# Portable petrol generator, 230 V

**Who needs it and why**
- Builders, farmers and households that need mains power where there is none, or when it fails.
- One person fetches it from a shed, wheels it outdoors, starts it and plugs in.

**Power**
- Single-phase 230 V, 50 Hz, at least 6 kW continuously.
- From full load to none, frequency rises by at most 8 % and voltage stays within 10 %.
- Takes two earthed 16 A household plugs (CEE 7) and one blue 32 A plug (IEC 60309).
- Holds at least 22 L of petrol.
- Starts by hand after months in store, with no charged battery.

**Moving and storing**
- Stowed, at most 850 mm long, 700 mm wide (a narrow doorway) and 750 mm high.
- At most 100 kg dry.
- One person lifts at most 350 N in total to move it with a full tank.
- At least 70 mm of ground clearance, for sills and stones.

**Loads**
- Anything pulled by arm bears 300 N.
- Plugs are pushed in and pulled out with up to 100 N.

**Surroundings and safety**
- Outdoors, from -10 to 40 °C, in rain. Electrical parts to IP23.
- A test finger 12 mm thick and 80 mm long can't reach moving parts.
- A hand that brushes the side or top can't touch the hot exhaust.

**Making**
- 20,000 a year.
- The maker is a sheet-metal, tube and moulding works. It has no engine shop and no winding shop.
- Its tube benders hold one radius per tube.

---

**What has to be carried, and by whom**

1. **Load cases.** At the brief's limits the set weighs 100 kg plus 16 kg of petrol, or 1,140 N. With 350 N allowed at the hands, they must stand at least 3.3 times as far from the axle as the centre of mass does. Each hand lifts 175 N, and the starter and each handle must take a 300 N pull.

**Turning petrol into 50 Hz**

2. **Direct drive at 3,000 rpm.** A two-pole alternator on the crankshaft gives 50 Hz without belt or gears. A four-pole one runs at 1,500 rpm, where an engine needs about twice the displacement for the same power. Engine, crankshaft, rotor and stator already weigh 16 + 10 + 9 + 17 = 52 kg, so that loses on mass. I buy a 460 cc long block rated 9 kW, and the windings. At 80 % efficiency 6 kW needs 7.5 kW.

3. **One bearing, one set-up.** The rotor sits on the crankshaft's taper, with a 6204 bearing at its far end. The gap to the stator is 0.5 mm, so each die-cast housing has its stator register and its bore cut in one set-up.

4. **Steady speed and voltage.** The governor spring pulls 25 N at full throttle and 27.5 N at none. Flyweight force goes with speed squared, so speed rises by √1.1, or 4.9 %. A potted regulator feeds the rotor's field from a separate winding.

**Getting it through a door**

5. **Crankshaft lengthwise.** Starter to end cover measures 647 mm, which sets a cage 682 mm long and 520 mm wide. Turned crosswise, the cage would fill 682 of the 700 mm before any wheel is added.

6. **An open tube cage.** A closed cabinet would need ducts for the heat of engine, exhaust and alternator. Two bent hoops of 32 x 1.5 mm tube, butt-welded in their bottom runs, guard the set and carry everything. Every bend has a 64 mm radius.

7. **Two wheels, two legs, folding handles.** The wheels stand under the alternator and the handles at the starter end. Raised, the grips' middles are 871 mm from the axle. With the centre of mass about 265 mm from the axle, the 1,140 N case needs 1,140 x 265 / 350 = 863 mm. Fixed handles would make the set about 1,030 mm long, so they fold down.

8. **Handle and axle strength.** The fork turns on an M8 bolt until a plastic saddle meets the upright. Even held at its end, the 28 x 1.5 mm handle tube sees 175 N x 233 mm / 786 mm³ = 52 MPa beside the fork. The 16 mm axle carries about 370 N a wheel, 61 mm outside its plate: 56 MPa, which leaves room for bumps in S355.

**Shake, heat and fuel in one frame**

9. **Mounts that point at the crankshaft.** Engine and alternator form one stiff unit on four rubber mounts, slanted at 45 degrees. Torque pulses load them in shear, their soft direction.

10. **Tank on top.** It fills the space between the hoops, and its outlet lies about 85 mm above the carburettor's inlet, so petrol flows without a pump. A low tank would need one. Two drawn 1 mm shells hold about 14 + 12 = 26 L. A galvanised shield, with 9 mm of air above it, parts the tank from the exhaust pipe.

11. **Air where the heat is.** A 184 mm fan on the flywheel blows through a scroll-shaped shroud and a baffle over the fins. The muffler stands beside the alternator, behind a slotted guard.

**Starting cold, by hand**

12. **Recoil starter.** A four-stroke cycle takes two turns. The rope lies in layers with centres from 56 to 65 mm radius, so 1 m gives about 2.6 turns. Less than a third of a turn is lost before the pawls catch.

13. **A choke that can't stay forgotten.** The hand shuts it, and a nylon guide holds the rod by light friction. Once the cylinder is warm, a thermal switch lets a solenoid open it.

**Power out**

14. **Panel on the long side.** A two-pole 30 A breaker passes 230 x 30 = 6.9 kW. The household sockets share a 16 A fuse. Sprung lids keep rain off all three.

**Making, at 20,000 a year**

- Hoops and exhaust pipe: mandrel-bent, with straights between the bends.
- Rails, brackets, legs, forks and panel: progressive dies, with one thickness per piece.
- Tank, shroud, starter case, muffler shells and guard: drawn in mild drawing steel with rounded edges, then pierced.
- Housings: die-cast aluminium, with draft and stock on the seats.
- Air box, panel box, reel and fans: injection-moulded with draft.
- Tyres, feet and grips: compression-moulded rubber.
- Pawls and wheel bushes: sintered.
- Bought: long block, windings, carburettor, tap, sockets, breaker, mounts, bearing and fasteners.

**Assembly**

1. Weld and coat the cage; add legs, axle and wheels.
2. On the bench, fit fan, starter cup, shroud and starter to the engine, then housings, rotor, stator and regulator.
3. Slide the unit in from the handle end and lower it onto the mount brackets.
4. Add baffle, rocker cover, muffler, guard, carburettor, air box and choke.
5. Slide in the tank; fit tap, hose and end bars.
6. Bolt on the wired panel, connect it, close the alternator and fit the handles.

**Check against the brief**

- Output of 6 kW: 6.9 kW through the breaker by ratings; to be tested under load at 40 °C.
- Frequency rise: met by the spring sum, 4.9 % against 8 %. Voltage: to be tested.
- Plugs: met, though the two household sockets together give only 16 A.
- Petrol: met, about 26 L for the 22 L asked.
- Start without a battery: the layout needs none; hand starts at -10 °C and after months in store to be tested.
- Stowed size: met, 759 x 626 x 663 mm within 850 x 700 x 750 mm.
- Dry mass: met, 88 of 100 kg.
- Lift: not shown yet. I estimate about 320 N with a full tank and 340 N at the grips' inner ends, too near 350 N for an estimated centre of mass; to be weighed, and above 350 N the handle tubes must be longer.
- Ground clearance: met, 85 mm under the wheel washers, where 70 mm will do.
- 300 N pull: to be tested on the whole starter, and on the handles' pivots and saddles. At a handle's end it puts 300 x 233 / 786 = 89 MPa into the tube.
- 100 N at the plugs: met in the panel as a beam, 100 N x 598 mm / 4 / 177 mm³ = 84 MPa against DC01's yield of at least 140 MPa; the sheet round the cut-outs and the sockets' own fixing to be tested.
- IP23: to be tested. Alternator slots are 9 mm wide, but the panel box has no gasket.
- Test finger: missed at the governor's arm and throttle link, which a hand can reach between starter and tank. Before release, a fixed cover must close off both to the finger, as well as the governor's spring and the choke's plunger and link, and leave them and the choke rod their full travel. Its shape has still to be worked out round the fuel hose, the plug lead and the choke's wires, which cross the same space; the model doesn't have it yet. Fan and flywheel: to be tested; the shortest way to the flywheel is estimated at 101 mm.
- Hot exhaust: met at the muffler's side and top by the guard. The pipe from the engine and the muffler's inner edge are bare, but lie more than 100 mm in from the cage's side, under the tank; from the rear end that edge is about 80 mm in. A 40 mm tailpipe would stand 12 mm out of the guard's end, bare; at 20 mm it ends 8 mm inside. How hot the exhaust then makes the guard's end has to be tested.

Trade-offs I accept:

- The raised grips are only about 515 mm above the floor, so users stoop.
- The muffler faces the stator unshielded, about 37 mm away. This one stays open: the windings' temperature at full load and 40 °C must be measured, and a sheet shield added between them if it exceeds their insulation class.
- The filler neck passes under the hoop with 1 mm to spare, so the welding jig must hold that gap.
- The lower mount nuts take a spanner, not a socket.
- The solenoid's 4.5 N pull is a purchase rating, to be tested on first samples.
- At full field the regulator's diodes rely on the alternator's moving air for their margin; how hot they get under full load at 40 °C is still to be measured.

design.py (build123d, millimetres) builds the pieces and their assembly, and ends with product, the parts list, where each made piece names the folder of its shop programs. Its other words: bodies: what moves as one, the first standing still; joins: how the copies of a body hold; joints: a tree, each at 0 in the pose drawn; flexible: thin and springy; stops: copies that meet at the end of a range; loops: pins that close a linkage; couples: gears, screws, belts and cables; followers: pushed along until they touch; rolls: how it runs on the floor; springs: their two ends; cables: drawn only; order: each copy with the way it comes from, and how far; show: about six seconds of the product at work; set: formed after fitting; comes_out: pulls right out; along: threaded on before the wire is fixed; pushed: stays until it is moved on; in_place: wound, tied or threaded where it sits; yearly: how many are made in a year; spec: the ratings, loads, sizes and flows of such a product; aside: pushed off its place meanwhile. Part 1 of 4:

FILE: design.py
"""Portable petrol generator, 230 V, 7 kW: a tube cage on two wheels and two legs, with folding handles."""
from functools import cache
from math import asin, cos, degrees, radians, sin, sqrt, tan

from build123d import *


CUT, KEEP = Mode.SUBTRACT, Mode.INTERSECT
SIDES = (-1, 1)
CLEAR = {3: 3.4, 4: 4.5, 5: 5.5, 6: 6.6, 8: 9, 10: 11}  # ISO 273 clearance holes
FLANGED = {5: (8, 11.8, 5.4), 6: (10, 14.2, 6.6), 8: (13, 18, 8.1), 10: (15, 22.3, 9.2), 16: (24, 34.5, 14.4)}  # DIN 6921: flats, flange, height
LOCK_NUT = {4: (7, 3.2, 5), 8: (13, 6.8, 9.2)}  # flats, hexagon, height
SUNK_HEAD = 8.96  # ISO 10642 M4
SKIN, THIN, SHEET, STOUT, PLATE, HEAVY = 1, 1.2, 2, 2.5, 3, 4  # steel gauges
PLASTIC = 2.5  # moulded wall
SLEEVE = {5: 8, 6: 9}  # steel sleeves take the bolts' load where they pass through plastic or rubber
SLEEVE_HOLE = {d: outside + 0.2 for d, outside in SLEEVE.items()}
LUG_SLOT = (9, CLEAR[6])  # takes up the welded cage's tolerance
SQUEEZE, FOAM_SQUEEZE = 0.2, 0.3  # seals are drawn free, and reach by this share into what presses them

# Cage, to the tubes' centre lines
TUBE, WALL, BEND_R = 32, 1.5, 64
HALF_W, HALF_L, LOW, HIGH = 244, 325, 124, 647
BUTT_Y, TOP_X, HORN, VENT = 34, 160, 6, 3
RAIL_Z, RAIL_H, RAIL_W, BAR_LIP, BAR_PLAY = 543, 41, 48, 14, 2
LUG = 20
LUG_REACH = TUBE / 2 + LUG / 2
BAR_Z = RAIL_Z - RAIL_H / 2
FRONT_Y, REAR_Y = -160, 270
HAT_Z, HAT_H, HAT_W, HAT_BRIM, HAT_BOLTS = 111, 21, 52, 110, 82

# Legs and wheels
LEG_X, LEG_W, FOOT_H, FOOT_WEB, FOOT_SLEEVE = 158, 42, 16, 7, 6
WHEEL, TYRE_W, RIM, WHEEL_X = 200, 40, 128, 285
TREAD_GROOVES, TREAD_PITCH, DIMPLES, DIMPLE_R = 5, 5, 5, 45.5
TYRE_CORES, TYRE_CORE_R = 20, 79
AXLE, AXLE_PLATE_X, SPLIT_PIN = 16, 204, 4
HUB, HUB_BORE, HUB_W = 25, 21, 26
BUSH, BUSH_BORE, BUSH_FLANGE, BUSH_LIP = HUB_BORE + 0.08, AXLE + 0.25, 27, 2.5
WHEEL_SEAT = HUB_W / 2 + BUSH_LIP + 0.3
PIN_X = WHEEL_X + WHEEL_SEAT + 5.2
AXLE_L = 2 * (PIN_X + 7)

# Handles, from their pivots
PIVOT_Z, PIVOT_HOLE, SWING = 451, 8.5, 95
HANDLE, HANG, FORK_GAP = 28, 40, 33
FORK_TOP, FORK_END, HANDLE_L = -34, -104, 300
GRIP, GRIP_L, GRIP_OVALS, GRIP_OVAL_ZS = 35, 113, 8, (21, 51, 81)
GRIP_TIGHT, CAP_TIGHT = 1.5, 0.8  # on and in the tube

# Tank
TANK_Z, TANK_TOP, TANK_DEEP, CROWN_R = 555, 62, 75, 3600
TANK_RIM, TANK_PLAN, TANK_WAIST, TANK_FLOOR = (448, 594, 14), (424, 570, 55), (388, 566, 45), (316, 520, 45)  # width, length, corner
TANK_BOLTS, FLOOR_X = (418, 562), -20
GROMMET, GROMMET_NECK, GROMMET_H, SLEEVE_L = 22, 14, 16.5, 15  # the bolts squeeze the grommets down to their sleeves
NECK, NECK_BORE, NECK_PITCH = 60, 52, 2  # M60 x 2 for the cap
NECK_UP, NECK_THREAD, CAP_SEAL, STRAINER = 12, 8, 2.5, 46
GAUGE_Y, GAUGE_PLAN, GAUGE_T, GAUGE_SUNK = -222, (38, 70, 8), 4, 2
GAUGE_HOLE, GAUGE_RING, GAUGE_SCREWS = 30, (31, 2), 54  # O-rings by bore and cord
TAP_X, TAP_Y, SUMP, TAP_DROP = 20, -215, 8, 24
TAP_RING, BARB = (11, 1.5), 8
HOSE, HOSE_BORE, HOSE_R, HOSE_KNEE = 11, 7, 22, (-35, -149, 436)
TAP_Z = TANK_Z - TANK_DEEP - SUMP - SKIN - TAP_DROP
SHIELD_AT, SHIELD_L, SHIELD_W, SHIELD_H, SHIELD_STUDS, STUD_FOOT = (-50, 60), 280, 130, 9, (300, 90), 1  # under the tank, over the exhaust

# Engine; U runs along the cylinder and V across it
CRANK_X, CRANK_Z, SLANT, CRANKCASE = 45, 283, 25, (210, 216, 85)
CASE_FRONT, CASE_BACK, CYLINDER_Y, FIN_US, TAP_DEPTH = -175, -10, -78, range(121, 240, 9), 18
HEAD_U, ROCKER_V, ROCKER_H, ROCKER_AF, ROCKER_LIP, ROCKER_DISH = 255, -35, 30, 90, 9, 3
CORD, CORD_OUT, ROCKER_GAP, PILLAR_RING = 4, 6, 0.7, (9, 1.5)  # the rocker cover's seals
BREATHER_Z, VALVE_AT, VALVE, DRAIN_AT, PILLAR_D = 5, (-14, 24), 10, (0, -40), 22  # the plate in the rocker cover
BAFFLE_V, BAFFLE_U, BAFFLE_L, BAFFLE_BOLTS = -97, 193, 150, 70
APRON_L, APRON_BACK, APRON_LIP = 48, -25, 7  # carries the baffle's floor to the crankcase: the air stays in, and fingers off the flywheel
DUCT, DUCT_Y, DUCT_H = [(-145, 92), (-145, -36), (-95, -59), (-60, 92)], -152.5, 117  # leads the fan's air to barrel and head
INTAKE_X, INTAKE_Y, INTAKE_Z = -162, -147, 352
THROAT, CARB_BOLTS, CARB_FLANGE, SPACER, FIBRE, CARB_L, CARB_STUD = 27, 52, (68, 38), 4, 1, 50, 70
JOINT = (1 - SQUEEZE) * FIBRE
CARB_OUT, AIR_OUT = SPACER + 2 * JOINT, SPACER + CARB_L + 3 * JOINT
CHOKE_Z, CHOKE_Y, CHOKE_BOLTS, SOLENOID_X, SOLENOID_BOLTS = 432, -170, [(22, 0), (44, 0)], -72, 30
CHOKE_TAB, CHOKE_ROD, CHOKE_RING, GUIDE, GUIDE_ENDS = (-38, -33, -10.5), 4, 12, 7, (-19, 5)  # the hand rod and its guide
GUIDE_BORE, GUIDE_SLIT = CHOKE_ROD + 0.25, 3.4
TONGUE_W, TONGUE_ENDS, TONGUE_GAP, TONGUE_BITE = 2, (-15, -4), 1, 0.6  # the guide's friction spring, drawn free
CHOKE_ARM, BLEED = 12, 6
PORT, PORT_FACE, PORT_BOLTS, PORT_FLANGE, GASKET = (-115, -38, 422), (76, 42), 56, 5, 2
GOVERNOR_AT, ARM_HOOK, ARM_L, ADJUSTER_X, ADJUSTER_LUG = (-15, -40, 412), (-45, -7), 95, 140, 6
GOVERNOR_SPRING = (15, 1.3, 118)  # outside, wire, length; it pulls 25 N at full throttle and 27.5 N at none: the speed droops under 5 %
BUTTERFLY_ZS, LEVER_UP, LEVER_R, THROW = (12, 39), 62, 10, 80  # throttle and choke
LINK, LINK_HOLE, LINK_R, LINK_STEP, LINK_TAIL, LEVER_T = 1.6, 1.75, 2.4, 3.2, 5.6, 1.2  # the links' Z ends pass through thin levers
STROKE, LEVER_Z = 2 * LEVER_R * sin(radians(THROW / 2)), INTAKE_Z + LEVER_UP + LEVER_T / 2
PLUNGER_Z, CHOKE_PULL = LEVER_Z - CHOKE_Z, 2 * CHOKE_ARM * tan(radians(THROW / 2))
PLUG_AT, PLUG_TILT, PLUG_SOCKET = (-140, -98, 413), 35, 30  # a socket reaches the spark plug from the side, under the tank rail
THERMAL_AT, CONNECTOR_AT = (22, 62, 160), (140, -235, 379)
FLYWHEEL_Y, FLYWHEEL_BOSS, NOSE, PEG_R, PEG, FAN_DISC = -234, 36, 26, 25, 6, 3
COOLING_FAN, ALTERNATOR_FAN = (184, 120, 26, 16), (164, 100, 18, 12)  # outside, eye, height, blades
TAPER, TAPER_Y = (30, 22, 40), 0  # 1 in 5: root, tip, length
MOUNT_R, MOUNT_L, MOUNT_TILT, FOOT_PAD, FOOT_W, BRAID, STUDS = 184, 24, 45, 6, 40, 0.8, (14, 16)  # from the crank's axis

# Fan shroud and recoil starter, from the starter's flange
SHROUD_H, SHROUD_EYE = 91, 170
SHROUD_EARS = [(45, 116), (122, 24), (113, -64), (-161, 0)]
RECOIL_Y = CASE_FRONT - SHROUD_H - SKIN
RECOIL_H, RECOIL_RS, RECOIL_RIM, RECOIL_BOLT_R, RECOIL_TURN = 43, (98, 86), 217, 101, 30
FACE_SLOTS, FACE_SLOT_R, FACE_SLOT_LS, VENT_ZS = 36, 77, (33, 26), (9, 17, 25, 33)
VENT_ANGLES, SIDE_CAMS = [a + 11 * s for a in (60, 120, 240, 300) for s in SIDES], 45  # four cams pierce the wall on the diagonals
TEE_L, TEE_H, TEE_DEEP, TEE_SLOPE, TEE_RIBS = 70, 45, 21, 9, 20
ROPE_WAY, ROPE_TILT, ROPE_OUT = 130, 25, 78
REEL, ROPE, ROPE_R, ROPE_Z, PULL = 140, 4.5, 56, 24.5, 1000
FERRULE, FERRULE_L, FERRULE_HEAD, FERRULE_H, FERRULE_BORE, FERRULE_ROUND = 9, 3, 13, 3, 5.5, 1.5
POST, POST_HEAD, POST_HEAD_T = 14, 34, 3
POST_NECK, POST_END, POST_SHOULDER, POST_TAP = 10, 5.5, 16.5, 14
DRAG_PLATE, DRAG_Z = 80, POST_END + SHEET  # 5 clear of the starter cup all round
DRAG_SPRING = (13.4, 1.1, POST_SHOULDER - DRAG_Z)  # outside, wire, length; 18 N: a seventh of the recoil spring's torque in drag
SPRING_Z, SPRING_W, SPRING_T = 31, 8, 0.7
SPRING_R, SPRING_STEP, SPRING_HALVES = 16.2, 1, 24
HOOK_PIN, HOOK_PLAY, SPRING_CAGE_R, REEL_HOLE_R = 4, 0.8, 48, 25
HOOK_R = HOOK_PIN / 2 + SPRING_T / 2 + HOOK_PLAY
INNER_HOOK, OUTER_HOOK = SPRING_R - HOOK_R, SPRING_R + SPRING_HALVES * SPRING_STEP + HOOK_R
PAWL_L, PAWL_HEEL, PAWL_W, PAWL_T = 21, 16, 8, 5.7
PAWL_R, PAWL_Z, PAWL_PIVOT, PAWL_PIN, PAWL_PIN_X = 33, 8, 8, 4, -10
PAWL_REST, PAWL_SWING, LAG = -95, 30, 15  # degrees
CUP, CUP_T, CUP_H, CUP_TURN = 90, SHEET, 45, -22

# Air box
AIR_W, AIR_H, AIR_R, AIR_BASE, AIR_LID = 106, 241, 22, 38, 54
AIR_X, AIR_Z = -171, 288
AIR_Y = INTAKE_Y - AIR_OUT - AIR_BASE - PLASTIC
AIR_BAND, AIR_RIM, AIR_CREASE, BREATHER, BREATHER_AT = 6, 3.5, 30, 12, (28, 102)
FOAM_T, FOAM_WALL, FOAM_RIBS, RIB_PITCH, AIR_INLET_ZS, CLIP_Y = 12, 9, 4, 54, (17, 27, 37), AIR_H / 2 + 12
AIR_STAY_L, AIR_STAY_W, AIR_STAY_TURN = 70, 16, 240  # from an ear of the fan shroud

# Muffler and guard, from the middle of the muffler's seam
MUFFLER_AT, MUFFLER, MUFFLER_DEEP, MUFFLER_R, MUFFLER_LIP = (-150, 142, 305), (234, 188, 40), 61, 24, 9
PIPE, PIPE_R, PIPE_X, INLET_X, INLET_TILT = 28, 42, -28, -42, 45  # enters at the can's stiff top edge, well above the stator
TAIL, TAIL_L, TAIL_AT = PIPE, 20, (30, 21)  # ends inside the guard, out of a hand's way
STAY_H, STAY_UP, STAY_FOOT = 134, 22, 70  # the stay spans the can's flat side from edge to edge
SIEVE_AT, SIEVE_PITCH, SIEVE_HOLES = (20, -55), 18, (7, 3)  # in the baffle
STRAP_H, STRAP_W, GUARD_BOLTS, GUARD_BOLT_Y, GUARD_BOLT_Z = 14, 20, 192, -17, -16
GUARD_L, GUARD_LOW, GUARD_BACK, GUARD_BEVEL, EMBOSS, GUARD_DIMPLE = 268, -96, -30, 22, 2, 1.5
GUARD_SIDE, GUARD_TOP = MUFFLER_DEEP + THIN + STRAP_H + GUARD_DIMPLE, MUFFLER[1] / 2 + THIN + STRAP_H
GUARD_SLOTS = [(63, 76, 118), (36, 66, 118), (10, 57, 118), (-17, 39, 76), (-48, 29, 118)]  # height, from, to
GUARD_CHEVRONS = (8, 21, 8)  # count, pitch, middle
GUARD_END_SLOTS = (-84, -62, 2, 26, 50, 74)

# Alternator; each housing is measured from its end of the stator
STATOR, STACK, ROTOR, AIR_GAP = 190, 150, 105, 0.5
FRONT_L, REAR_L, CAST = 60, 85, 4
REGISTER, COLLAR, EAR_T, GUSSETS, GUSSET_H, GATE_PAD = 5, 198, 10, (12, 20), 57, 110
STATOR_Y = CASE_BACK + FRONT_L
TIE_R, TIE_ANGLE, SPIGOT, ENGINE_BOLT_R = 105, 20, 80, 73
BEARING, JOURNAL, BEARING_W, BEARING_Z = 47, 20, 14, 69  # 6204
BEARING_SEAT, CREEP_CORD, CREEP_W = BEARING + 0.01, 1.5, 2  # H7: the housing slides on by hand, and an O-ring keeps the bearing from creeping
SEAT_LEAD, REGISTER_LEAD = 4, 1.2
CREEP_GROOVE, CREEP_Z = BEARING + 2 * (1 - SQUEEZE) * CREEP_CORD, BEARING_Z + BEARING_W / 2
FAN_Y, FAN_BORE, FAN_BOLT_R = 4, 38, 28
STAY_EARS = [(112, 4), (106, 44)]
AIR_SLOT, COVER_H, COVER_VENTS = 9, 50, (7, 12)  # no vent faces up, into the rain
OUTLETS, INLETS = ([-188, -180, -172, *range(-147, -80, 8), *range(-57, 1, 8)], 32), ([-166, -158, *range(-98, -60, 8)], 45)  # angles, length
COVER_BOLTS, BRUSH_BOLT, EARTH_BOLT = [(-88, 0), (88, 0)], (-27, 42), (-42, -58)
BLOCK_X, BLOCK_BOLTS, END_EAR = -55, 60, 3
AVR_R, AVR_SPAN, AVR_BOLTS, BOARD_SCREWS, BOARD_Z = (32, 74), 56, [(28, -58), (28, 58)], [(35, -38), (35, 38)], 9
AVR_H, AVR_WALL, RESIN_Z, AVR_PLUG_AT = 20, 2, 18.5, (4, -34, 30)  # the trimmer's screw stands out of the resin
BOARD_T, BOARD_LEADS = 1.6, [(48, 38), (42, 14), (48, -39)]  # exciter, field, sense
CAN, CAN_AT = 22, (58, 0)  # the regulator's reservoir capacitor
BOOT_Z, BOOT_HOLE, BOOT_L, BOOT_FOLDS, LOOM = 52, 22, 62, (5, 6, 26), 10

# Control panel, from its middle
PANEL_L, PANEL_H, PANEL_LIP, PANEL_Z, PANEL_LUGS = 614, 139, 16, 431.5, (-31.5, 55.5)
BOX_L, BOX_H, BOX_DEEP, BOX_UP, BOX_BOLTS = 546, 108, 82, 7, 580
BOX_RIM, EAR_RIB, BOX_HOLES, GLAND = 3, 10, [(-235, -20), (40, 0)], 16
SWITCH_X, METER_X, BREAKER_X, FUSE_X = -240, -180, -110, -55
SOCKET_XS, POWER_X, EARTH_X = (5, 75), 165, 245
METER, SOCKET, POWER = (48, 46), (44, 38), (58, 60)  # cut-out, screw square; CEE 7/3 and IEC 60309 flanges
BREAKER, BREAKER_SCREWS, SWITCH, FUSE_NECK = (36, 45), 66, (19.2, 12.9), 10
BEZEL, BEHIND = 4, 30
SOCKET_MOUTH, POWER_MOUTH, LID_SWING = (43, 8), (66, 48), 100  # across, height


def rod(d, z0, z1, mode=Mode.ADD):
    with Locations((0, 0, (z0 + z1) / 2)):
        Cylinder(d / 2, abs(z1 - z0), mode=mode)


def slab(w, h, z0, z1, mode=Mode.ADD):
    with Locations((0, 0, (z0 + z1) / 2)):
        Box(w, h, abs(z1 - z0), mode=mode)


def outline(points, r=0, grow=0):
    """A polygon with rounded corners, grown all round."""
    with BuildSketch() as face:
        Polygon(*points, align=None)
        if r:
            fillet(face.vertices(), r)
        if grow:
            offset(amount=grow, kind=Kind.INTERSECTION)
    return face.sketch


def oblong(w, h, r, grow=0):
    with BuildSketch() as face:
        RectangleRounded(w + 2 * grow, h + 2 * grow, r + grow)
    return face.sketch


def disc(d):
    with BuildSketch() as face:
        Circle(d / 2)
    return face.sketch


def slot(length, width):
    with BuildSketch() as face:
        SlotOverall(length, width)
    return face.sketch


def regular(flats, sides=6, r=0):
    with BuildSketch() as face:
        RegularPolygon(flats / 2, sides, major_radius=False, rotation=180 / sides)
        if r:
            fillet(face.vertices(), r)
    return face.sketch


def prism(face, z0, z1, mode=Mode.ADD, draft=0):
    with BuildPart() as body:
        extrude(Pos(Z=z0) * face, abs(z1 - z0), dir=(0, 0, z1 - z0), taper=draft)
    add(body.part, mode=mode)


def turned(*profile, r=0, grow=0, mode=Mode.ADD):
    """Revolves a profile of (radius, z) about z; what lies beyond the axis is left out."""
    with BuildPart() as body:
        with BuildSketch(Plane.XZ):
            add(outline(profile, r, grow))
            split(bisect_by=Plane.YZ)
        revolve()
    add(body.part, mode=mode)


def blend(body, r):
    """Rounds the inside corners of a moulding."""
    borders = [edge for face in body.faces() for edge in face.edges()]
    fillet([edge for edge in body.edges() if borders.count(edge) == 2 and edge.is_interior], r)


def folded(points, t, length, r=None):
    """Bent sheet along y, whose middle line runs through points (x, z); the inside radius is t unless given."""
    with BuildPart() as body:
        with BuildSketch(Plane.XZ):
            with BuildLine():
                FilletPolyline(*points, radius=(r or t) + t / 2)
            trace(line_width=t)
        extrude(amount=length / 2, both=True)
    return body.part


def hat(crown, brim, height, t, length):
    """A hat section that stands on z = 0."""
    half = [(crown / 2 - t / 2, height - t / 2), (crown / 2 - t / 2, t / 2), (brim / 2, t / 2)]
    return folded([(-x, z) for x, z in half[::-1]] + half, t, length)


def bent_tube(points, d, r, wall=WALL):
    with BuildPart() as tube:
        with BuildLine() as path:
            FilletPolyline(*points, radius=r)
        with BuildSketch(Plane(path.line @ 0, z_dir=path.line % 0)):
            Circle(d / 2)
            if wall:
                Circle(d / 2 - wall, mode=CUT)
        sweep()
    return tube.part


def tub(plan, depth, draft, r):
    """A body that rises from its plan with draft, its top edge rounded."""
    with BuildPart() as body:
        prism(plan, 0, depth, draft=draft)
        fillet(body.edges().group_by(Axis.Z)[-1], r)
    return body.part


def flanged(body, skin, r):
    """A drawn body that runs out into its flange with radius r."""
    size = body.bounding_box().diagonal + 60
    with BuildPart() as form:
        add(body)
        slab(size, size, -10, skin)
        fillet(form.faces().filter_by(Plane.XY).sort_by(Axis.Z)[1].inner_wires()[0].edges(), r - skin)
    return form.part


def pressing(form, t, rim, holes=()):
    """The sheet between a form's inside, form(0), and its outside, form(t): trimmed to the rim, and pierced by holes (sketch, depth)."""
    with BuildPart() as sheet:
        add(form(t))
        add(form(0), mode=CUT)
        prism(rim, -35, 200, KEEP)
        if holes:
            add([extrude(face, depth, mode=Mode.PRIVATE) for face, depth in holes], mode=CUT)
    return sheet.part


def ring_groove(bore, cord):
    """Cuts an O-ring's groove into a face at z = 0."""
    prism(disc(bore + 2.2 * cord) - disc(bore - 0.4 * cord), (SQUEEZE - 1) * cord, 0, CUT)


def ring_seat(bore, cord):
    return Pos(Z=(SQUEEZE - 0.5) * cord)


def aim(point, z_dir, x_dir=None):
    return Plane(origin=point, x_dir=x_dir, z_dir=z_dir).location


def ahead(y, x=CRANK_X, z=CRANK_Z):
    return aim((x, y, z), (0, -1, 0), (1, 0, 0))


def astern(y, x=CRANK_X, z=CRANK_Z):
    return aim((x, y, z), (0, 1, 0), (-1, 0, 0))


def around(r, count, start=0):
    return [Rot(Z=start + 360 * k / count) * Pos(r, 0) for k in range(count)]


def row(count, pitch, middle=0):
    return [middle + pitch * (k - (count - 1) / 2) for k in range(count)]


def pair(dx, dy=0):
    return [Pos(s * dx / 2, s * dy / 2) for s in SIDES]


def square(dx, dy):
    return [a * b for a in pair(dx) for b in pair(0, dy)]


def lifted(places, z):
    return [p * Pos(Z=z) for p in places]


def under(places, z):
    return [p * Pos(Z=-z) * FLIP for p in places]


# Frames that several pieces share
FLIP, HALVES = Rot(X=180), [Rot(), Rot(Z=180)]
CYLINDER = Pos(CRANK_X, CYLINDER_Y, CRANK_Z) * Rot(Y=SLANT) * aim((0, 0, 0), (-1, 0, 0), (0, -1, 0))
ROCKER = CYLINDER * Pos(0, ROCKER_V, HEAD_U + ROCKER_GAP)
PILLAR = ROCKER * Pos(Z=ROCKER_H - ROCKER_DISH)
BAFFLE = CYLINDER * Pos(0, BAFFLE_V, BAFFLE_U) * Rot(X=90)
INTAKE = ahead(INTAKE_Y, INTAKE_X, INTAKE_Z)
CARB = INTAKE * Pos(Z=CARB_OUT)
GAUGE_SEAT = Pos(Z=TANK_TOP - CROWN_R) * Rot(X=degrees(asin(-GAUGE_Y / CROWN_R))) * Pos(Z=CROWN_R - GAUGE_SUNK)
TAP = ahead(TAP_Y, TAP_X, TAP_Z)
EXHAUST = aim(PORT, (1, 0, 0), (0, 1, 0))
PLUG = Pos(PLUG_AT) * Rot(Y=PLUG_TILT - 90)
THERMAL = CYLINDER * Pos(THERMAL_AT) * Rot(X=-90)
RECOIL = ahead(RECOIL_Y)
ROPE_EYE = Rot(Z=ROPE_WAY) * Pos(ROPE_OUT, ROPE_R, ROPE_Z) * Rot(Y=90 - ROPE_TILT) * Rot(Z=90)
AIR_BOX, AIR_COVER = astern(AIR_Y, AIR_X, AIR_Z), ahead(AIR_Y, AIR_X, AIR_Z)
AIR_STAY = ahead(CASE_FRONT - SKIN) * Pos(SHROUD_EARS[-1]) * Rot(Z=AIR_STAY_TURN)
AIR_STAY_END = AIR_STAY * Pos(AIR_STAY_L, 0, CASE_FRONT - SKIN - INTAKE_Y + AIR_OUT)
SILENCER = aim(MUFFLER_AT, (-1, 0, 0), (0, -1, 0))
INLET_SIDE = SILENCER * Pos(Z=-SKIN) * Rot(Y=180)
REAR = astern(STATOR_Y + STACK)
END = REAR * Pos(Z=REAR_L)
BOOT = Pos(0, STATOR / 2, BOOT_Z) * Rot(X=-90)
PANEL = aim((HALF_W + STOUT / 2 + THIN, 0, PANEL_Z), (1, 0, 0), (0, 1, 0))
CONTROLS = PANEL * Pos(0, BOX_UP)
BOX = CONTROLS * Pos(Z=-THIN) * Rot(Y=180)

# Cage

def hoop_path(leg):
    side = [(leg, 0), (0, 0), (0, HIGH - LOW)]
    return [(-HALF_W, y, z) for y, z in side] + [(HALF_W, y, z) for y, z in side[::-1]]

def make_front_hoop():
    with BuildPart() as hoop:
        add(bent_tube(hoop_path(HALF_L + BUTT_Y), TUBE, BEND_R))
        with Locations(aim((0, 0, PIVOT_Z - LOW), (1, 0, 0))):
            rod(PIVOT_HOLE, -HALF_W - TUBE, HALF_W + TUBE, CUT)
    return hoop.part


def make_rear_hoop():
    return bent_tube(hoop_path(HALF_L - BUTT_Y), TUBE, BEND_R)


def make_top_tube():
    with BuildPart() as tube:
        with BuildSketch(Plane.YZ):
            Circle(TUBE / 2)
            Circle(TUBE / 2 - WALL, mode=CUT)
        extrude(amount=HALF_L - HORN, both=True)
        with Locations(pair(2 * HALF_L)), Locations(Plane.XZ):
            rod(TUBE, -TUBE, TUBE, CUT)
        rod(VENT, -TUBE, 0, CUT)  # vent for welding
    return tube.part


def make_tank_rail():
    with BuildPart() as rail:
        add(folded([(0, -RAIL_H), (0, -STOUT / 2), (RAIL_W - STOUT / 2, -STOUT / 2)], STOUT, 2 * HALF_L - TUBE))
        with Locations((HALF_W - TANK_BOLTS[0] / 2, 0)), Locations(pair(0, TANK_BOLTS[1])):
            Hole(CLEAR[6] / 2)
    return rail.part


def make_end_bar():
    side = (RAIL_H - THIN) / 2
    with BuildPart() as bar:
        add(folded([(-side, -BAR_LIP), (-side, -THIN / 2), (side, -THIN / 2), (side, -BAR_LIP)], THIN, 2 * (HALF_W - BAR_PLAY) - TUBE))
        with Locations(pair(0, 2 * (HALF_W - LUG_REACH))):
            prism(Rot(Z=90) * slot(*LUG_SLOT), -THIN, 0, CUT)
    return bar.part


def make_lug():
    with BuildPart() as lug:
        prism(oblong(LUG, LUG, 2), -STOUT / 2, STOUT / 2)
        Hole(CLEAR[6] / 2)
    return lug.part


def cope(past, low):
    """The bottom tube's section, so far past the start of its bend; the cut runs square below low and through the crown."""
    r, middle = TUBE / 2, BEND_R - sqrt(BEND_R ** 2 - past ** 2)
    tall = sqrt((BEND_R + r) ** 2 - past ** 2) - BEND_R + middle
    with BuildSketch() as section:
        with Locations((0, middle)):
            Ellipse(r, tall)
        with Locations((0, low)):
            Rectangle(TUBE * sqrt(1 - ((middle - low) / tall) ** 2), TUBE, align=(Align.CENTER, Align.MAX))
        with Locations((0, min(middle, HAT_Z + HAT_H - 2 * SHEET - LOW))):
            Rectangle(TUBE, TUBE, align=(Align.CENTER, Align.MIN))
    return section.sketch


def make_cross_member(past=0, low=-9):
    """A hat section whose walls are coped to the bottom tubes."""
    with BuildPart() as member:
        add(hat(HAT_W, HAT_BRIM, HAT_H, SHEET, 2 * HALF_W))
        with Locations(pair(0, 2 * HALF_W)), Locations(Pos(Z=LOW - HAT_Z) * Plane.YZ.location):
            prism(cope(0, -9), -HAT_BRIM, 0, CUT)
            prism(cope(past, low), 0, HAT_BRIM, CUT)
        with Locations(square(HAT_BOLTS, 2 * LEG_X)):
            Hole(CLEAR[8] / 2)
        with Locations(square(HAT_BOLTS, 2 * AXLE_PLATE_X)):
            prism(Rot(Z=90) * slot(13, CLEAR[8]), 0, SHEET, CUT)
        with Locations(pair(0, 2 * AXLE_PLATE_X)):
            Hole(CLEAR[6] / 2)
    return member.part


def make_rear_member():
    """Its rear wall meets the tubes where they already rise."""
    return make_cross_member(REAR_Y + HAT_W / 2 - SHEET - HALF_L + BEND_R, -6)


def make_mount_bracket():
    """Its seat lies square to the isolator, whose stud drops to the end of the slot; its foot lies on the cross-member."""
    a = radians(MOUNT_TILT)
    rise = CRANK_Z - MOUNT_R * cos(a) - HAT_Z - HAT_H
    knee = (rise - HEAVY / 2 * (1 + cos(a))) / sin(a)
    with BuildPart() as bracket:
        add(folded([(-knee - 36 * cos(a), 36 * sin(a) - HEAVY / 2), (-knee, -HEAVY / 2), (27, -HEAVY / 2)], HEAVY, FOOT_W))
        prism(Pos(8, 0) * slot(25, CLEAR[8]), -HEAVY, 0, CUT)
    return bracket.part


# Legs and wheels

def make_leg():
    with BuildPart() as leg:
        add(hat(HAT_W, HAT_BRIM, HAT_Z - FOOT_H, PLATE, LEG_W))
        with Locations(pair(HAT_BOLTS)):
            Hole(CLEAR[8] / 2)
        Hole(CLEAR[6] / 2)
    return leg.part


def make_foot():
    with BuildPart() as foot:
        add(tub(oblong(45, 39, 3), FOOT_H, 1, 1.5))
        rod(20, FOOT_WEB, FOOT_H, CUT)
        Hole(SLEEVE[6] / 2)
    return foot.part


def make_axle():
    with BuildPart() as axle:
        rod(AXLE, -AXLE_L / 2, AXLE_L / 2)
        chamfer(axle.edges().filter_by(GeomType.CIRCLE), 1)
        with Locations([aim((0, 0, s * PIN_X), (1, 0, 0)) for s in SIDES]):
            rod(SPLIT_PIN, -AXLE, AXLE, CUT)
    return axle.part


def make_axle_plate():
    with BuildPart() as plate:
        prism(oblong(40, HAT_BRIM, 5), -PLATE, 0)
        with Locations(pair(0, HAT_BOLTS)):
            Hole(CLEAR[8] / 2)
    return plate.part


def make_ring(outside, bore, length):
    with BuildPart() as ring:
        rod(outside, 0, length)
        Hole(bore / 2)
    return ring.part


def make_axle_collar():
    return make_ring(28, AXLE + 0.2, PLATE)


def make_hub():
    return make_ring(HUB, HUB_BORE, HUB_W)


def make_wheel_bush():
    with BuildPart() as bush:
        rod(BUSH, -11, 0)
        chamfer(bush.edges().sort_by(Axis.Z)[0], 0.5)
        rod(BUSH_FLANGE, 0, BUSH_LIP)
        Hole(BUSH_BORE / 2)
    return bush.part


@cache
def disc_form(skin):
    with BuildPart() as form:
        turned((-9, -40), (90, -40), (90, 16), (58, 16), (50, 0), (42, 0), (21, 5), (17, 10), (-9, 10), r=3, grow=skin)
        with Locations(lifted(around(DIMPLE_R, DIMPLES, 40), -6)):
            Sphere(7 + skin)
    return form.part


def disc_holes():
    return [(disc(HUB + 0.2), 20)]


def make_wheel_disc():
    return pressing(disc_form, THIN, disc(RIM), disc_holes())


def make_tyre():
    r, w = WHEEL / 2, TYRE_W / 2
    half = [(52, w - 3), (RIM / 2, w - 3), (76, w), (r - 8, w - 1), (r - 1.5, w - 6), (r, 4)]
    with BuildPart() as tyre:
        turned(*[(x, -z) for x, z in half], *half[::-1], r=6)
        with Locations(Rot(), Rot(X=180)):
            add(disc_seat(), mode=CUT)
        with Locations([(0, 0, z) for z in row(TREAD_GROOVES, TREAD_PITCH)]):
            turned((r - 2, -0.6), (r + 1, -0.9), (r + 1, 0.9), (r - 2, 0.6), mode=CUT)
        with Locations(around(TYRE_CORE_R, TYRE_CORES)):
            prism(disc(17), -w - 1, w - 10, CUT, draft=2)  # cored on the inner side
    return tyre.part


def disc_seat():
    with BuildPart() as seat:
        rod(RIM, 0, TYRE_W)
        add(disc_form(0), mode=CUT)
    return seat.part


# Handles

def make_handle_tube():
    return make_ring(HANDLE, HANDLE - 2 * WALL, HANDLE_L)


def make_fork():
    """Folded round the handle tube; y runs up the handle, z away from the upright."""
    side, back, ear = (FORK_GAP + STOUT) / 2, HANG + HANDLE / 2 + STOUT / 2, TUBE / 2
    with BuildPart() as fork:
        add(folded([(-side, -20), (-side, back), (side, back), (side, -20)], STOUT, 240, r=HANDLE / 2 - 0.5))
        with BuildSketch(Plane.ZY):
            with BuildLine():
                ThreePointArc((-ear, 0), (0, ear), (ear, 0))
                FilletPolyline((ear, 0), (ear, FORK_TOP), (70, FORK_TOP), radius=18)
                Line((70, FORK_TOP), (70, FORK_END))
                FilletPolyline((70, FORK_END), (28, FORK_END), (-ear, -24), (-ear, 0), radius=14)
            make_face()
            Circle(PIVOT_HOLE / 2, mode=CUT)
        extrude(amount=FORK_GAP, both=True, mode=KEEP)
    return fork.part


def make_stop_cap():
    """Plugs the handle tube; its saddle meets the upright when the handle is raised."""
    bore, upright = HANDLE / 2 - WALL, Pos(0, HANG, -FORK_TOP) * Rot(X=SWING)
    plug = bore + 0.04
    barbs = [(r, z + dz) for z in (-13, -7) for r, dz in ((plug, -2), (bore + CAP_TIGHT / 2, 0), (plug, 0.6))]
    with BuildPart() as hollow:
        prism(disc(20), -16, 12, draft=0.8)
        with Locations(upright):
            rod(TUBE + 9, -80, 80, CUT)
    with BuildPart() as cap:
        turned((0, -16), (plug - 0.5, -16), *barbs, (plug, 0), (TUBE / 2, 0), (TUBE / 2 - 0.3, 18), (0, 18))
        with Locations(upright):
            rod(TUBE, -80, 80, CUT)
        add(hollow.part, mode=CUT)
    return cap.part


def make_grip():
    """Its collar rests on the upright when the handle hangs."""
    r, collar, lip = GRIP / 2, HANG - TUBE / 2, 5
    with BuildSketch() as oval:
        Ellipse(4, 13)
    with BuildPart() as grip:
        turned((-5, 0), (21, 0), (21, lip), (r, lip), (r, GRIP_L - 16), (r + 1.5, GRIP_L - 14), (r + 1.5, GRIP_L - lip),
               (collar, GRIP_L - lip), (collar, GRIP_L), (-5, GRIP_L), r=1.5)
        rod(HANDLE - GRIP_TIGHT, 3, GRIP_L, CUT)
        with Locations([(0, 0, z) for z in GRIP_OVAL_ZS]), Locations(around(0, GRIP_OVALS, 180 / GRIP_OVALS)), Locations(Plane.YZ):
            prism(oval.sketch, r - 0.8, collar, CUT)
    return grip.part


# Tank

@cache
def tank_top_form(skin):
    """Crowned both ways, with two grooves along it and a flat seat for the gauge."""
    half = [(66, 0), (78, -6), (92, -6), (104, -1), (240, -10), (240, -120)]
    section = [(-x, z) for x, z in half[::-1]] + half
    with BuildPart() as crown:
        with BuildSketch(Plane.XZ.rotated((-6, 0, 0))):
            add(Pos(0, CROWN_R) * outline(section, 16, skin))
        revolve(axis=Axis.X, revolution_arc=12)
    with BuildPart() as form:
        prism(oblong(*TANK_PLAN, skin), 0, TANK_TOP + 10, draft=12)
        add(Pos(Z=TANK_TOP - CROWN_R) * crown.part, mode=KEEP)
        walls = [f for f in form.faces() if f.bounding_box().min.Z < 1]
        fillet([e for f in walls for e in f.edges() if e.bounding_box().min.Z > 1], 8 + skin)
        with Locations(GAUGE_SEAT):
            prism(oblong(*GAUGE_PLAN, 1.5 - skin / 4), skin, GAUGE_SUNK + 1 + skin, CUT, draft=-60)
    return flanged(form.part, skin, 4)


def tank_bolt_holes():
    return [(p * disc(GROMMET_NECK), 5) for p in square(*TANK_BOLTS)]


def tank_top_holes():
    gauge = [disc(GAUGE_HOLE)] + [p * disc(CLEAR[4]) for p in pair(0, GAUGE_SCREWS)]
    return tank_bolt_holes() + [(disc(STRAINER + 1), 70)] + [(GAUGE_SEAT * Pos(Z=-2) * face, 5) for face in gauge]


def make_tank_top():
    return pressing(tank_top_form, SKIN, oblong(*TANK_RIM), tank_top_holes())


@cache
def tank_bottom_form(skin):
    """Its right wall slopes to clear the panel box; the tap sits in a sump."""
    with BuildPart() as form:
        loft([oblong(*TANK_WAIST, skin), Pos(FLOOR_X, 0, TANK_DEEP + skin) * oblong(*TANK_FLOOR, skin)], ruled=True)
        fillet(form.edges().group_by(Axis.Z)[-1], 16 + skin)
        with Locations((TAP_X, -TAP_Y, TANK_DEEP)):
            turned((-20, -20), (51, -20), (16, SUMP), (-20, SUMP), r=5, grow=skin)
    return flanged(form.part, skin, 4)


def tank_bottom_holes():
    return tank_bolt_holes() + [(Pos(TAP_X, -TAP_Y) * disc(10.5), 90)]


def make_tank_bottom():
    return pressing(tank_bottom_form, SKIN, oblong(*TANK_RIM), tank_bottom_holes())


def make_filler_neck():
    with BuildPart() as neck:
        rod(NECK, 0, NECK_UP)
        chamfer(neck.edges().sort_by(Axis.Z)[-1], 1.5)
        Hole(NECK_BORE / 2)
    return neck.part


def make_tank_grommet():
    under = TANK_Z - SKIN - RAIL_Z
    with BuildPart() as grommet:
        rod(GROMMET, 0, under)
        rod(GROMMET_NECK, 0, SLEEVE_L)
        rod(GROMMET - 4, under + 2 * SKIN, GROMMET_H)
        Hole(SLEEVE[6] / 2)
    return grommet.part


def make_sleeve(d, length):
    return make_ring(SLEEVE[d], CLEAR[d], length)


def make_tank_sleeve():
    return make_sleeve(6, SLEEVE_L)


def make_heat_shield():  # bright sheet, with air between it and the tank
    with BuildPart() as shield:
        add(hat(SHIELD_L, SHIELD_STUDS[0] + 20, SHIELD_H, SKIN, SHIELD_W))
        with Locations(square(*SHIELD_STUDS)):
            Hole(CLEAR[6] / 2)
    return shield.part


# Fan shroud and recoil starter

def shroud_plan(grow):
    """A scroll round the fan that widens toward the cylinder."""
    corners = {(114, 114): 113, (-148, 114): 25, (-148, -52): 40, (-72, -126): 50, (114, -126): 122}
    with BuildSketch() as plan:
        Polygon(*corners, align=None)
        for corner, r in corners.items():
            fillet(plan.vertices().sort_by_distance(corner)[0], r)
        if grow:
            offset(amount=grow)
    return plan.sketch


@cache
def shroud_form(skin):
    with BuildPart() as form:
        prism(shroud_plan(skin), 0, SHROUD_H - 9 + skin)
        fillet(form.edges().group_by(Axis.Z)[-1], 12 + skin)
        turned((-20, 60), (113, 60), (110, SHROUD_H), (-20, SHROUD_H), r=3, grow=skin)
    return flanged(form.part, skin, 3)


def shroud_rim():
    with BuildSketch() as rim:
        add(shroud_plan(4))
        with Locations(SHROUD_EARS):
            Circle(10)
    return rim.sketch


def shroud_holes():
    bolts = around(RECOIL_BOLT_R, 3, RECOIL_TURN) + [Pos(p) for p in SHROUD_EARS]
    return [(disc(SHROUD_EYE), 100)] + [(p * disc(CLEAR[6]), 100) for p in bolts]


def make_fan_shroud():
    return pressing(shroud_form, SKIN, shroud_rim(), shroud_holes())


def dented(r, dent):
    """A circle with a smooth dent at each of the recoil case's bolt holes."""
    with BuildSketch() as plan:
        add(Rot(Z=RECOIL_TURN) * disc(2 * r))
        with Locations(around(r - dent + 16, 6, RECOIL_TURN)):
            Circle(16, mode=CUT)
        fillet(plan.vertices(), 14)
    return plan.sketch


@cache
def recoil_form(skin):
    """A cone with a raised middle, and a bulge where the rope leaves."""
    face = RECOIL_H - 2
    with BuildPart() as bulge:
        with Locations(Rot(Z=ROPE_WAY) * Pos(53, 46, -5)):
            add(tub(oblong(62, 48, 10, skin), 39 + skin, 2, 4 + skin))
        split(bisect_by=Plane(ROPE_EYE).offset(skin - SKIN), keep=Keep.BOTTOM)
    with BuildPart() as cone:
        loft([dented(RECOIL_RS[0] + 1.05 * skin, 8), Pos(Z=face + skin) * dented(RECOIL_RS[1] + 0.75 * skin, 0.5)], ruled=True)
        fillet(cone.edges().group_by(Axis.Z)[-1], 5 + skin)
        turned((-20, face - 4), (48, face - 4), (33, RECOIL_H), (-20, RECOIL_H), grow=skin)
    return flanged(cone.part, skin, 3) + bulge.part


def recoil_holes():
    """Long and short slots in the face, columns of four in the wall, six bolt holes and the rope's eye."""
    holes = [(p * disc(CLEAR[6]), 5) for p in around(RECOIL_BOLT_R, 6, RECOIL_TURN)]
    for k, p in enumerate(around(FACE_SLOT_R, FACE_SLOTS, 90)):
        length = FACE_SLOT_LS[k % 2]
        holes.append((p * Pos(-length / 2, 0, RECOIL_H - 5) * slot(length, 4.5), 8))
    for angle in VENT_ANGLES:
        skew = SIDE_CAMS - angle % 90
        cam = Rot(Z=angle) * Pos(sum(RECOIL_RS) / 2, 0) * Rot(Z=skew) * Plane.YZ.location
        holes += [(cam * Pos(0, z, -16) * slot(27 * cos(radians(skew)), 4), 32) for z in VENT_ZS]
    return holes + [(ROPE_EYE * Pos(Z=-3) * disc(FERRULE + 0.2), 6)]


def make_recoil_case():
    return pressing(recoil_form, SKIN, disc(RECOIL_RIM), recoil_holes())


def make_rope_ferrule():  # both mouths are rounded for the rope
    with BuildPart() as ferrule:
        rod(FERRULE_HEAD, 0, FERRULE_H)
        rod(FERRULE, -FERRULE_L, 0)
        Hole(FERRULE_BORE / 2)
        fillet(ferrule.edges().filter_by(GeomType.CIRCLE).group_by(SortBy.RADIUS)[0], FERRULE_ROUND)
    return ferrule.part


def tee_plan(grow=0):
    end = TEE_L / 2
    return outline([(-end, -6.5), (0, -10), (end, -6.5), (end, 6.5), (0, 10), (-end, 6.5)], 5, grow)


def tee_pockets():
    """Three hollows, of which the middle one takes the rope's knot."""
    with BuildPart() as pockets:
        prism(tee_plan(-1.8) - [p * Rot(Z=90) * slot(40, 1) for p in pair(TEE_RIBS)], TEE_H + 30, TEE_H - TEE_DEEP, draft=1)
        for s in SIDES:
            split(bisect_by=Plane(Pos(Z=TEE_H - TEE_DEEP + PLASTIC) * Rot(Y=s * TEE_SLOPE)))
    return pockets.part


def make_starter_grip():
    end, root = TEE_L / 2 + 2, TEE_H - TEE_DEEP
    half = [(0, root), (end, root + end * tan(radians(TEE_SLOPE))), (end, TEE_H - 3), (0, TEE_H)]
    with BuildPart() as grip:
        with BuildSketch(Plane.XZ):
            add(outline(half + [(-x, z) for x, z in half[2:0:-1]], 4))
        extrude(amount=12, both=True, taper=1.5)
        prism(tee_plan(), 0, TEE_H, KEEP)
        turned((0, 0), (11, 0), (11, 3), (5.5, 7), (5.5, root + 2), (0, root + 2))
        add(tee_pockets(), mode=CUT)
        turned((0, 0), (4.5, 0), (FERRULE_BORE / 2 + 0.3, 8), (FERRULE_BORE / 2, root + 5), (0, root + 5), mode=CUT)
    return grip.part


def make_reel_post():
    with BuildPart() as post:
        rod(POST_HEAD, RECOIL_H - POST_HEAD_T, RECOIL_H)
        rod(POST, POST_SHOULDER, RECOIL_H)
        rod(POST_NECK, POST_END, POST_SHOULDER)
        rod(6, POST_END, POST_END + POST_TAP, CUT)
        rod(5, POST_END, POST_END + POST_TAP + 3, CUT)
        with Locations((INNER_HOOK, HOOK_PLAY)):
            Hole(HOOK_PIN / 2)
    return post.part


def spring_bends():
    """Radius and angle of each arc, from the inner hook outward."""
    return [(HOOK_R, -180), *[(SPRING_R + SPRING_STEP * (k + 0.5), -180) for k in range(SPRING_HALVES)], (HOOK_R, 180)]


def make_recoil_spring():
    with BuildPart() as spring:
        with BuildLine():
            point, way = (INNER_HOOK - HOOK_R, 0), (0, 1)
            for r, angle in spring_bends():
                arc = JernArc(point, way, r, angle)
                point, way = arc @ 1, arc % 1
        with BuildSketch(Plane.XZ), Locations((INNER_HOOK - HOOK_R, 0)):
            Rectangle(SPRING_T, SPRING_W)
        sweep()
    return spring.part


def pawl_place(swing=0):
    return Pos(PAWL_R, 0) * Rot(Z=PAWL_REST + swing)


# The rope passes through the drum and the ring; its knot lies inside the ring, under the friction plate, where the cup can't reach it
ROPE_ANCHOR, ANCHOR_L = Rot(Z=12) * aim((0, ROPE_R - ROPE / 2, ROPE_Z), (0, 1, 0)), ROPE_R - PAWL_R

def reel_moulding():
    web, drum, rim, cage = SPRING_Z - 0.5, ROPE_R - ROPE / 2, REEL / 2, SPRING_CAGE_R
    foot, low, high, top = DRAG_Z + 0.3, ROPE_Z - 3, ROPE_Z + 3, RECOIL_H - POST_HEAD_T - 0.3
    deck = PAWL_Z + PAWL_T + 0.3
    with BuildPart() as reel:
        turned((0, foot), (9.2, foot), (9.5, high), (drum - PLASTIC, high), (drum - PLASTIC + 0.2, low - 3),
               (rim, low - 3), (rim, low - 1), (drum, low), (drum, high),
               (rim, high + 1), (rim, web), (cage + 1.6, web), (cage + 1.4, top), (cage + 0.2, top), (cage, web), (9.2, web), (9, top), (0, top))
        with Locations(HALVES), Locations((PAWL_R, 0)):
            prism(disc(PAWL_PIVOT + 6), high, deck, draft=1)
        blend(reel, 0.6)
        prism(Pos(OUTER_HOOK, -HOOK_PLAY) * disc(HOOK_PIN), web, top, draft=0.5)
        prism(disc(2 * PAWL_R + 9) - disc(2 * PAWL_R + 4), high, deck + 0.5, draft=0.6)  # this ring and two ribs brace the pawls' bosses
        with Locations(HALVES):
            prism(Pos(PAWL_R / 2, 0) * slot(PAWL_R, PLASTIC), high, deck + 0.5, draft=0.6)
            with Locations(pawl_place(PAWL_SWING)):
                prism(Pos(2 - PAWL_HEEL, -PAWL_W / 2 - 10) * oblong(3, 20, 0.5), high, PAWL_Z, draft=0.6)  # backs the pawl's heel
                prism(Pos(2 - PAWL_HEEL, 0) * oblong(PLASTIC, 13, 0.5), high, deck + 0.5, draft=0.6)
                prism(disc(PAWL_PIVOT + 0.2), high - 1, PAWL_Z, CUT, draft=-0.5)
        with Locations(HALVES), Locations([Rot(Z=angle) * Pos(REEL_HOLE_R, 0) for angle in (75, 130)]):
            Hole(7)
        for end in (0, RECOIL_H):
            prism(disc(POST + 0.3), high + 1, end, CUT, draft=-0.6)
    return reel.part

def make_reel():
    with BuildPart() as reel:
        add(reel_moulding())
        with Locations(ROPE_ANCHOR):
            rod(ROPE + 0.3, -ANCHOR_L, 0, CUT)
    return reel.part


def pawl_plan():
    with BuildSketch() as plan:
        with Locations(((PAWL_L - PAWL_HEEL) / 2, 0)):
            SlotCenterToCenter(PAWL_L + PAWL_HEEL, PAWL_W)
        Circle(PAWL_PIVOT / 2 + 2)
        fillet(plan.vertices().sort_by_distance((0, 0))[:4], 4)
    return plan.sketch


def make_pawl():  # its tip drives the cup
    with BuildPart() as pawl:
        prism(pawl_plan(), 0, PAWL_T)
        rod(PAWL_PIVOT, PAWL_T, PAWL_T + 12)
        with Locations((PAWL_PIN_X, 0)):
            rod(PAWL_PIN, -2.5, 0)
    return pawl.part


PIN_IN = (pawl_place() * Pos(PAWL_PIN_X, 0)).position
PIN_OUT = (Rot(Z=-LAG) * pawl_place(PAWL_SWING) * Pos(PAWL_PIN_X, 0)).position


def make_friction_plate():  # its slots throw the pawls out when it lags behind the reel
    with BuildPart() as plate:
        with BuildSketch():
            Circle(DRAG_PLATE / 2)
            Circle(POST_NECK / 2 + 0.1, mode=CUT)
            with Locations(HALVES):
                SlotCenterPoint((PIN_IN + PIN_OUT) / 2, PIN_OUT, PAWL_PIN + 0.3, mode=CUT)
        extrude(amount=-SHEET)
    return plate.part


def coil(outside, wire, length):
    return make_ring(outside, outside - 2 * wire, length)


def make_friction_spring():  # between the post's shoulder and the friction plate
    return coil(*DRAG_SPRING)


@cache
def cup_form(skin):
    with BuildPart() as form:
        turned((-20, -20), (CUP / 2, -20), (CUP / 2, CUP_H), (-20, CUP_H), r=4, grow=skin)
        split(bisect_by=Plane.XY)
    return form.part


def cup_holes():
    return [(Pos(Z=CUP_H - 2) * face, 5) for face in [disc(16.5)] + [p * disc(PEG + 0.2) for p in around(PEG_R, 2)]]


def make_starter_cup():  # the pawls catch in the notches of its rim
    notches = [(p * Plane.YZ.location * Pos(Z=CUP / 2 - 10) * oblong(34, 24, 2), 20) for p in around(0, 4)]
    return pressing(cup_form, CUP_T, disc(2 * CUP), cup_holes() + notches)


def fan(d, eye, height, blades):
    with BuildPart() as wheel:
        rod(d, 0, FAN_DISC)
        with Locations(around((d + eye) / 4 - 1, blades)):
            prism(slot((d - eye) / 2, 2.4), FAN_DISC, height, draft=0.8)
        blend(wheel, 0.8)
    return wheel.part


def make_cooling_fan():
    with BuildPart() as wheel:
        add(fan(*COOLING_FAN))
        Hole(FLYWHEEL_BOSS / 2 + 0.15)
        with Locations(around(PEG_R, 2)):
            Hole(PEG / 2 + 0.1)
    return wheel.part


# Cylinder head and intake

def rocker_plan(grow):
    return regular(ROCKER_AF + 2 * grow, 8, 15 + grow)


@cache
def rocker_form(skin):
    """Dished round its bolt."""
    with BuildPart() as form:
        add(tub(rocker_plan(skin), ROCKER_H + skin, 6, 8 + skin))
        prism(disc(26 - skin / 2), ROCKER_H - ROCKER_DISH + skin, ROCKER_H + 1 + skin, CUT, draft=-65)
    return flanged(form.part, skin, 4)


ROCKER_VENT = Rot(Z=45) * Plane.YZ.location * Pos(0, 15, ROCKER_AF / 2)


def rocker_holes():
    return [(disc(CLEAR[6]), 40), (ROCKER_VENT * Pos(Z=-6) * disc(BREATHER), 12)]


def make_rocker_cover():
    return pressing(rocker_form, SHEET, rocker_plan(ROCKER_LIP), rocker_holes())


def make_rocker_gasket():
    path = rocker_plan(CORD_OUT).wire()
    with BuildPart() as gasket:
        with BuildSketch(Plane(path @ 0, z_dir=path % 0)):
            Circle(CORD / 2)
        sweep(path=path)
    return gasket.part


def make_breather_plate():  # parts the oil from the gas, which leaves by the valve; the oil drains back
    with BuildPart() as plate:
        prism(rocker_plan(-(BREATHER_Z + SKIN) * tan(radians(6))), 0, SKIN)
        Hole(PILLAR_D / 2 + 0.2)
        for place, d in ((VALVE_AT, VALVE), (DRAIN_AT, 2)):
            with Locations(place):
                Hole(d / 2)
    return plate.part


def make_cylinder_baffle():
    """A floor under the cylinder, and a front wall with a lip, which carry the fan's air on from the engine's duct to the head."""
    wall, start = CYLINDER_Y - DUCT_Y - 0.7, -BAFFLE_L / 2
    side = [(start - APRON_L, 5), (start - APRON_L, -APRON_LIP), (start, -APRON_LIP),
            (-26, 6 - DUCT_H), (-26, -DUCT_H - 5), (45, -DUCT_H - 5), (45, 5)]
    with BuildPart() as baffle:
        with Locations((0, -APRON_L / 2)):
            add(folded([(wall - 15, -DUCT_H), (wall, -DUCT_H), (wall, SKIN / 2), (-38, SKIN / 2), (-80, -42)], SKIN, BAFFLE_L + APRON_L, r=3))
        with Locations(Plane.YZ):
            prism(disc(400) - outline(side), wall - 18, wall + 1, CUT)
        with Locations((APRON_BACK - 50, start - 50)):
            slab(100, 100, -DUCT_H, 5, CUT)  # the rear flap stops short of the crankcase
        with Locations(BAFFLE.inverse() * INTAKE):
            prism(slot(*[size + 3 for size in CARB_FLANGE]), 0, 10, CUT)
        with Locations(pair(0, BAFFLE_BOLTS)):
            Hole(CLEAR[6] / 2)
    return baffle.part


def make_intake_spacer(t=SPACER):  # keeps the head's heat from the carburettor; its gaskets have the same outline
    with BuildPart() as spacer:
        prism(slot(*CARB_FLANGE), 0, t, draft=1.5)
        prism(disc(THROAT), t, 0, CUT, draft=1)
        with Locations(pair(CARB_BOLTS)):
            prism(disc(CLEAR[6]), t, 0, CUT, draft=1)
    return spacer.part


def air_plan(grow=0):
    return oblong(AIR_W, AIR_H, AIR_R, grow)


@cache
def air_base_form(skin):
    with BuildPart() as form:
        add(tub(air_plan(skin), AIR_BASE + skin, 1.5, 3 + skin))
        split(bisect_by=Plane((0, 84, AIR_BASE), z_dir=(0, 2, 3)).offset(skin), keep=Keep.BOTTOM)
    return form.part


@cache
def air_lid_form(skin):
    """Its front falls away slightly beyond two creases."""
    with BuildPart() as form:
        add(tub(air_plan(skin), AIR_LID + skin, 1.5, 8 + skin))
        for s in SIDES:
            split(bisect_by=Plane((s * AIR_CREASE, 0, AIR_LID), z_dir=(s, 0, 12)).offset(skin), keep=Keep.BOTTOM)
    return form.part


def air_shell(form, seat):
    """Half of the air box, with its rim, the clips' ledges, and an inner wall that ends at seat and squeezes the foam all round."""
    with BuildPart() as shell:
        prism(air_plan(-FOAM_WALL), seat, 60, draft=-0.5)
        prism(air_plan(-FOAM_WALL - 1), seat, 60, CUT, draft=0.5)
        add(form(PLASTIC / 2), mode=KEEP)
        add(form(PLASTIC) - form(0))
        with BuildPart():
            prism(air_plan(AIR_RIM), 0, AIR_BAND, draft=1)
            slab(28, 2 * CLIP_Y, 0, PLASTIC)
            with Locations(pair(0, 2 * CLIP_Y - 2)):
                slab(28, 2, 0, PLASTIC + 0.6)
            add(form(0), mode=CUT)
    return shell.part


def make_air_box():
    with BuildPart() as base:
        add(air_shell(air_base_form, (1 - FOAM_SQUEEZE) * FOAM_T))
        with GridLocations(0, RIB_PITCH, 1, FOAM_RIBS):
            prism(slot(36, 1.1), FOAM_T, AIR_BASE + 1, draft=-0.5)  # hold the foam against the suction
        prism(air_plan(1.9), 0, 3, CUT)
        with Locations((AIR_X - INTAKE_X, INTAKE_Z - AIR_Z)):
            Hole(THROAT / 2)
            with Locations(pair(CARB_BOLTS)):
                Hole(SLEEVE_HOLE[6] / 2)
        with Locations(BREATHER_AT):
            Hole(BREATHER / 2)
        with Locations(AIR_BOX.inverse() * AIR_STAY_END):
            Hole(SLEEVE_HOLE[6] / 2)
    return base.part


def make_air_box_stay():  # holds the box's lower half
    rise, knee = (AIR_STAY.inverse() * AIR_STAY_END).position.Z - STOUT / 2, AIR_STAY_L / 2
    with BuildPart() as stay:
        add(folded([(-9, STOUT / 2), (knee - 15, STOUT / 2), (knee + 15, rise), (AIR_STAY_L + 9, rise)], STOUT, AIR_STAY_W))
        Hole(CLEAR[6] / 2)
        with Locations((AIR_STAY_L, 0)):
            Hole(CLEAR[6] / 2)
    return stay.part


def air_inlets():  # in the lid's underside
    with BuildPart() as inlets:
        with Locations([aim((0, FOAM_WALL + 3 - AIR_H / 2, z), (0, -1, 0), (1, 0, 0)) for z in AIR_INLET_ZS]):
            prism(slot(48, 7), 0, 60)
    return inlets.part


def make_air_lid():
    with BuildPart() as lid:
        prism(air_plan(1.7), -2.8, 0)
        prism(air_plan(), -2.8, 0, CUT)
        prism(air_plan(AIR_RIM - 0.5), 0, 2 * AIR_BAND + 1, draft=1)
        add(air_lid_form(0), mode=CUT)
        add(air_shell(air_lid_form, 0))
        add(air_inlets(), mode=CUT)
    return lid.part


def make_air_filter():
    with BuildPart() as foam:
        prism(air_plan(-0.3), 0, FOAM_T)
    return foam.part


GUIDE_PLACE = aim(CHOKE_TAB, (0, -1, 0), (1, 0, 0))


def make_choke_bracket():
    x, y, z = CHOKE_TAB
    with BuildPart() as bracket:
        add(folded([(-59, -60), (-59, SHEET / 2), (SOLENOID_X - INTAKE_X + 24, SHEET / 2)], SHEET, 30))
        add(Pos(x, 0) * Rot(Z=90) * folded([(0, SHEET / 2), (y, SHEET / 2), (y, z - 8)], SHEET, 22))
        with Locations(CHOKE_BOLTS + [(x, 0) for x in row(2, SOLENOID_BOLTS, SOLENOID_X - INTAKE_X)]):
            Hole(CLEAR[5] / 2)
        with Locations(GUIDE_PLACE):
            prism(disc(GUIDE) + Pos(10, 0) * slot(20, GUIDE - 0.7), -SHEET, SHEET, CUT)  # the guide snaps in from the side
    return bracket.part
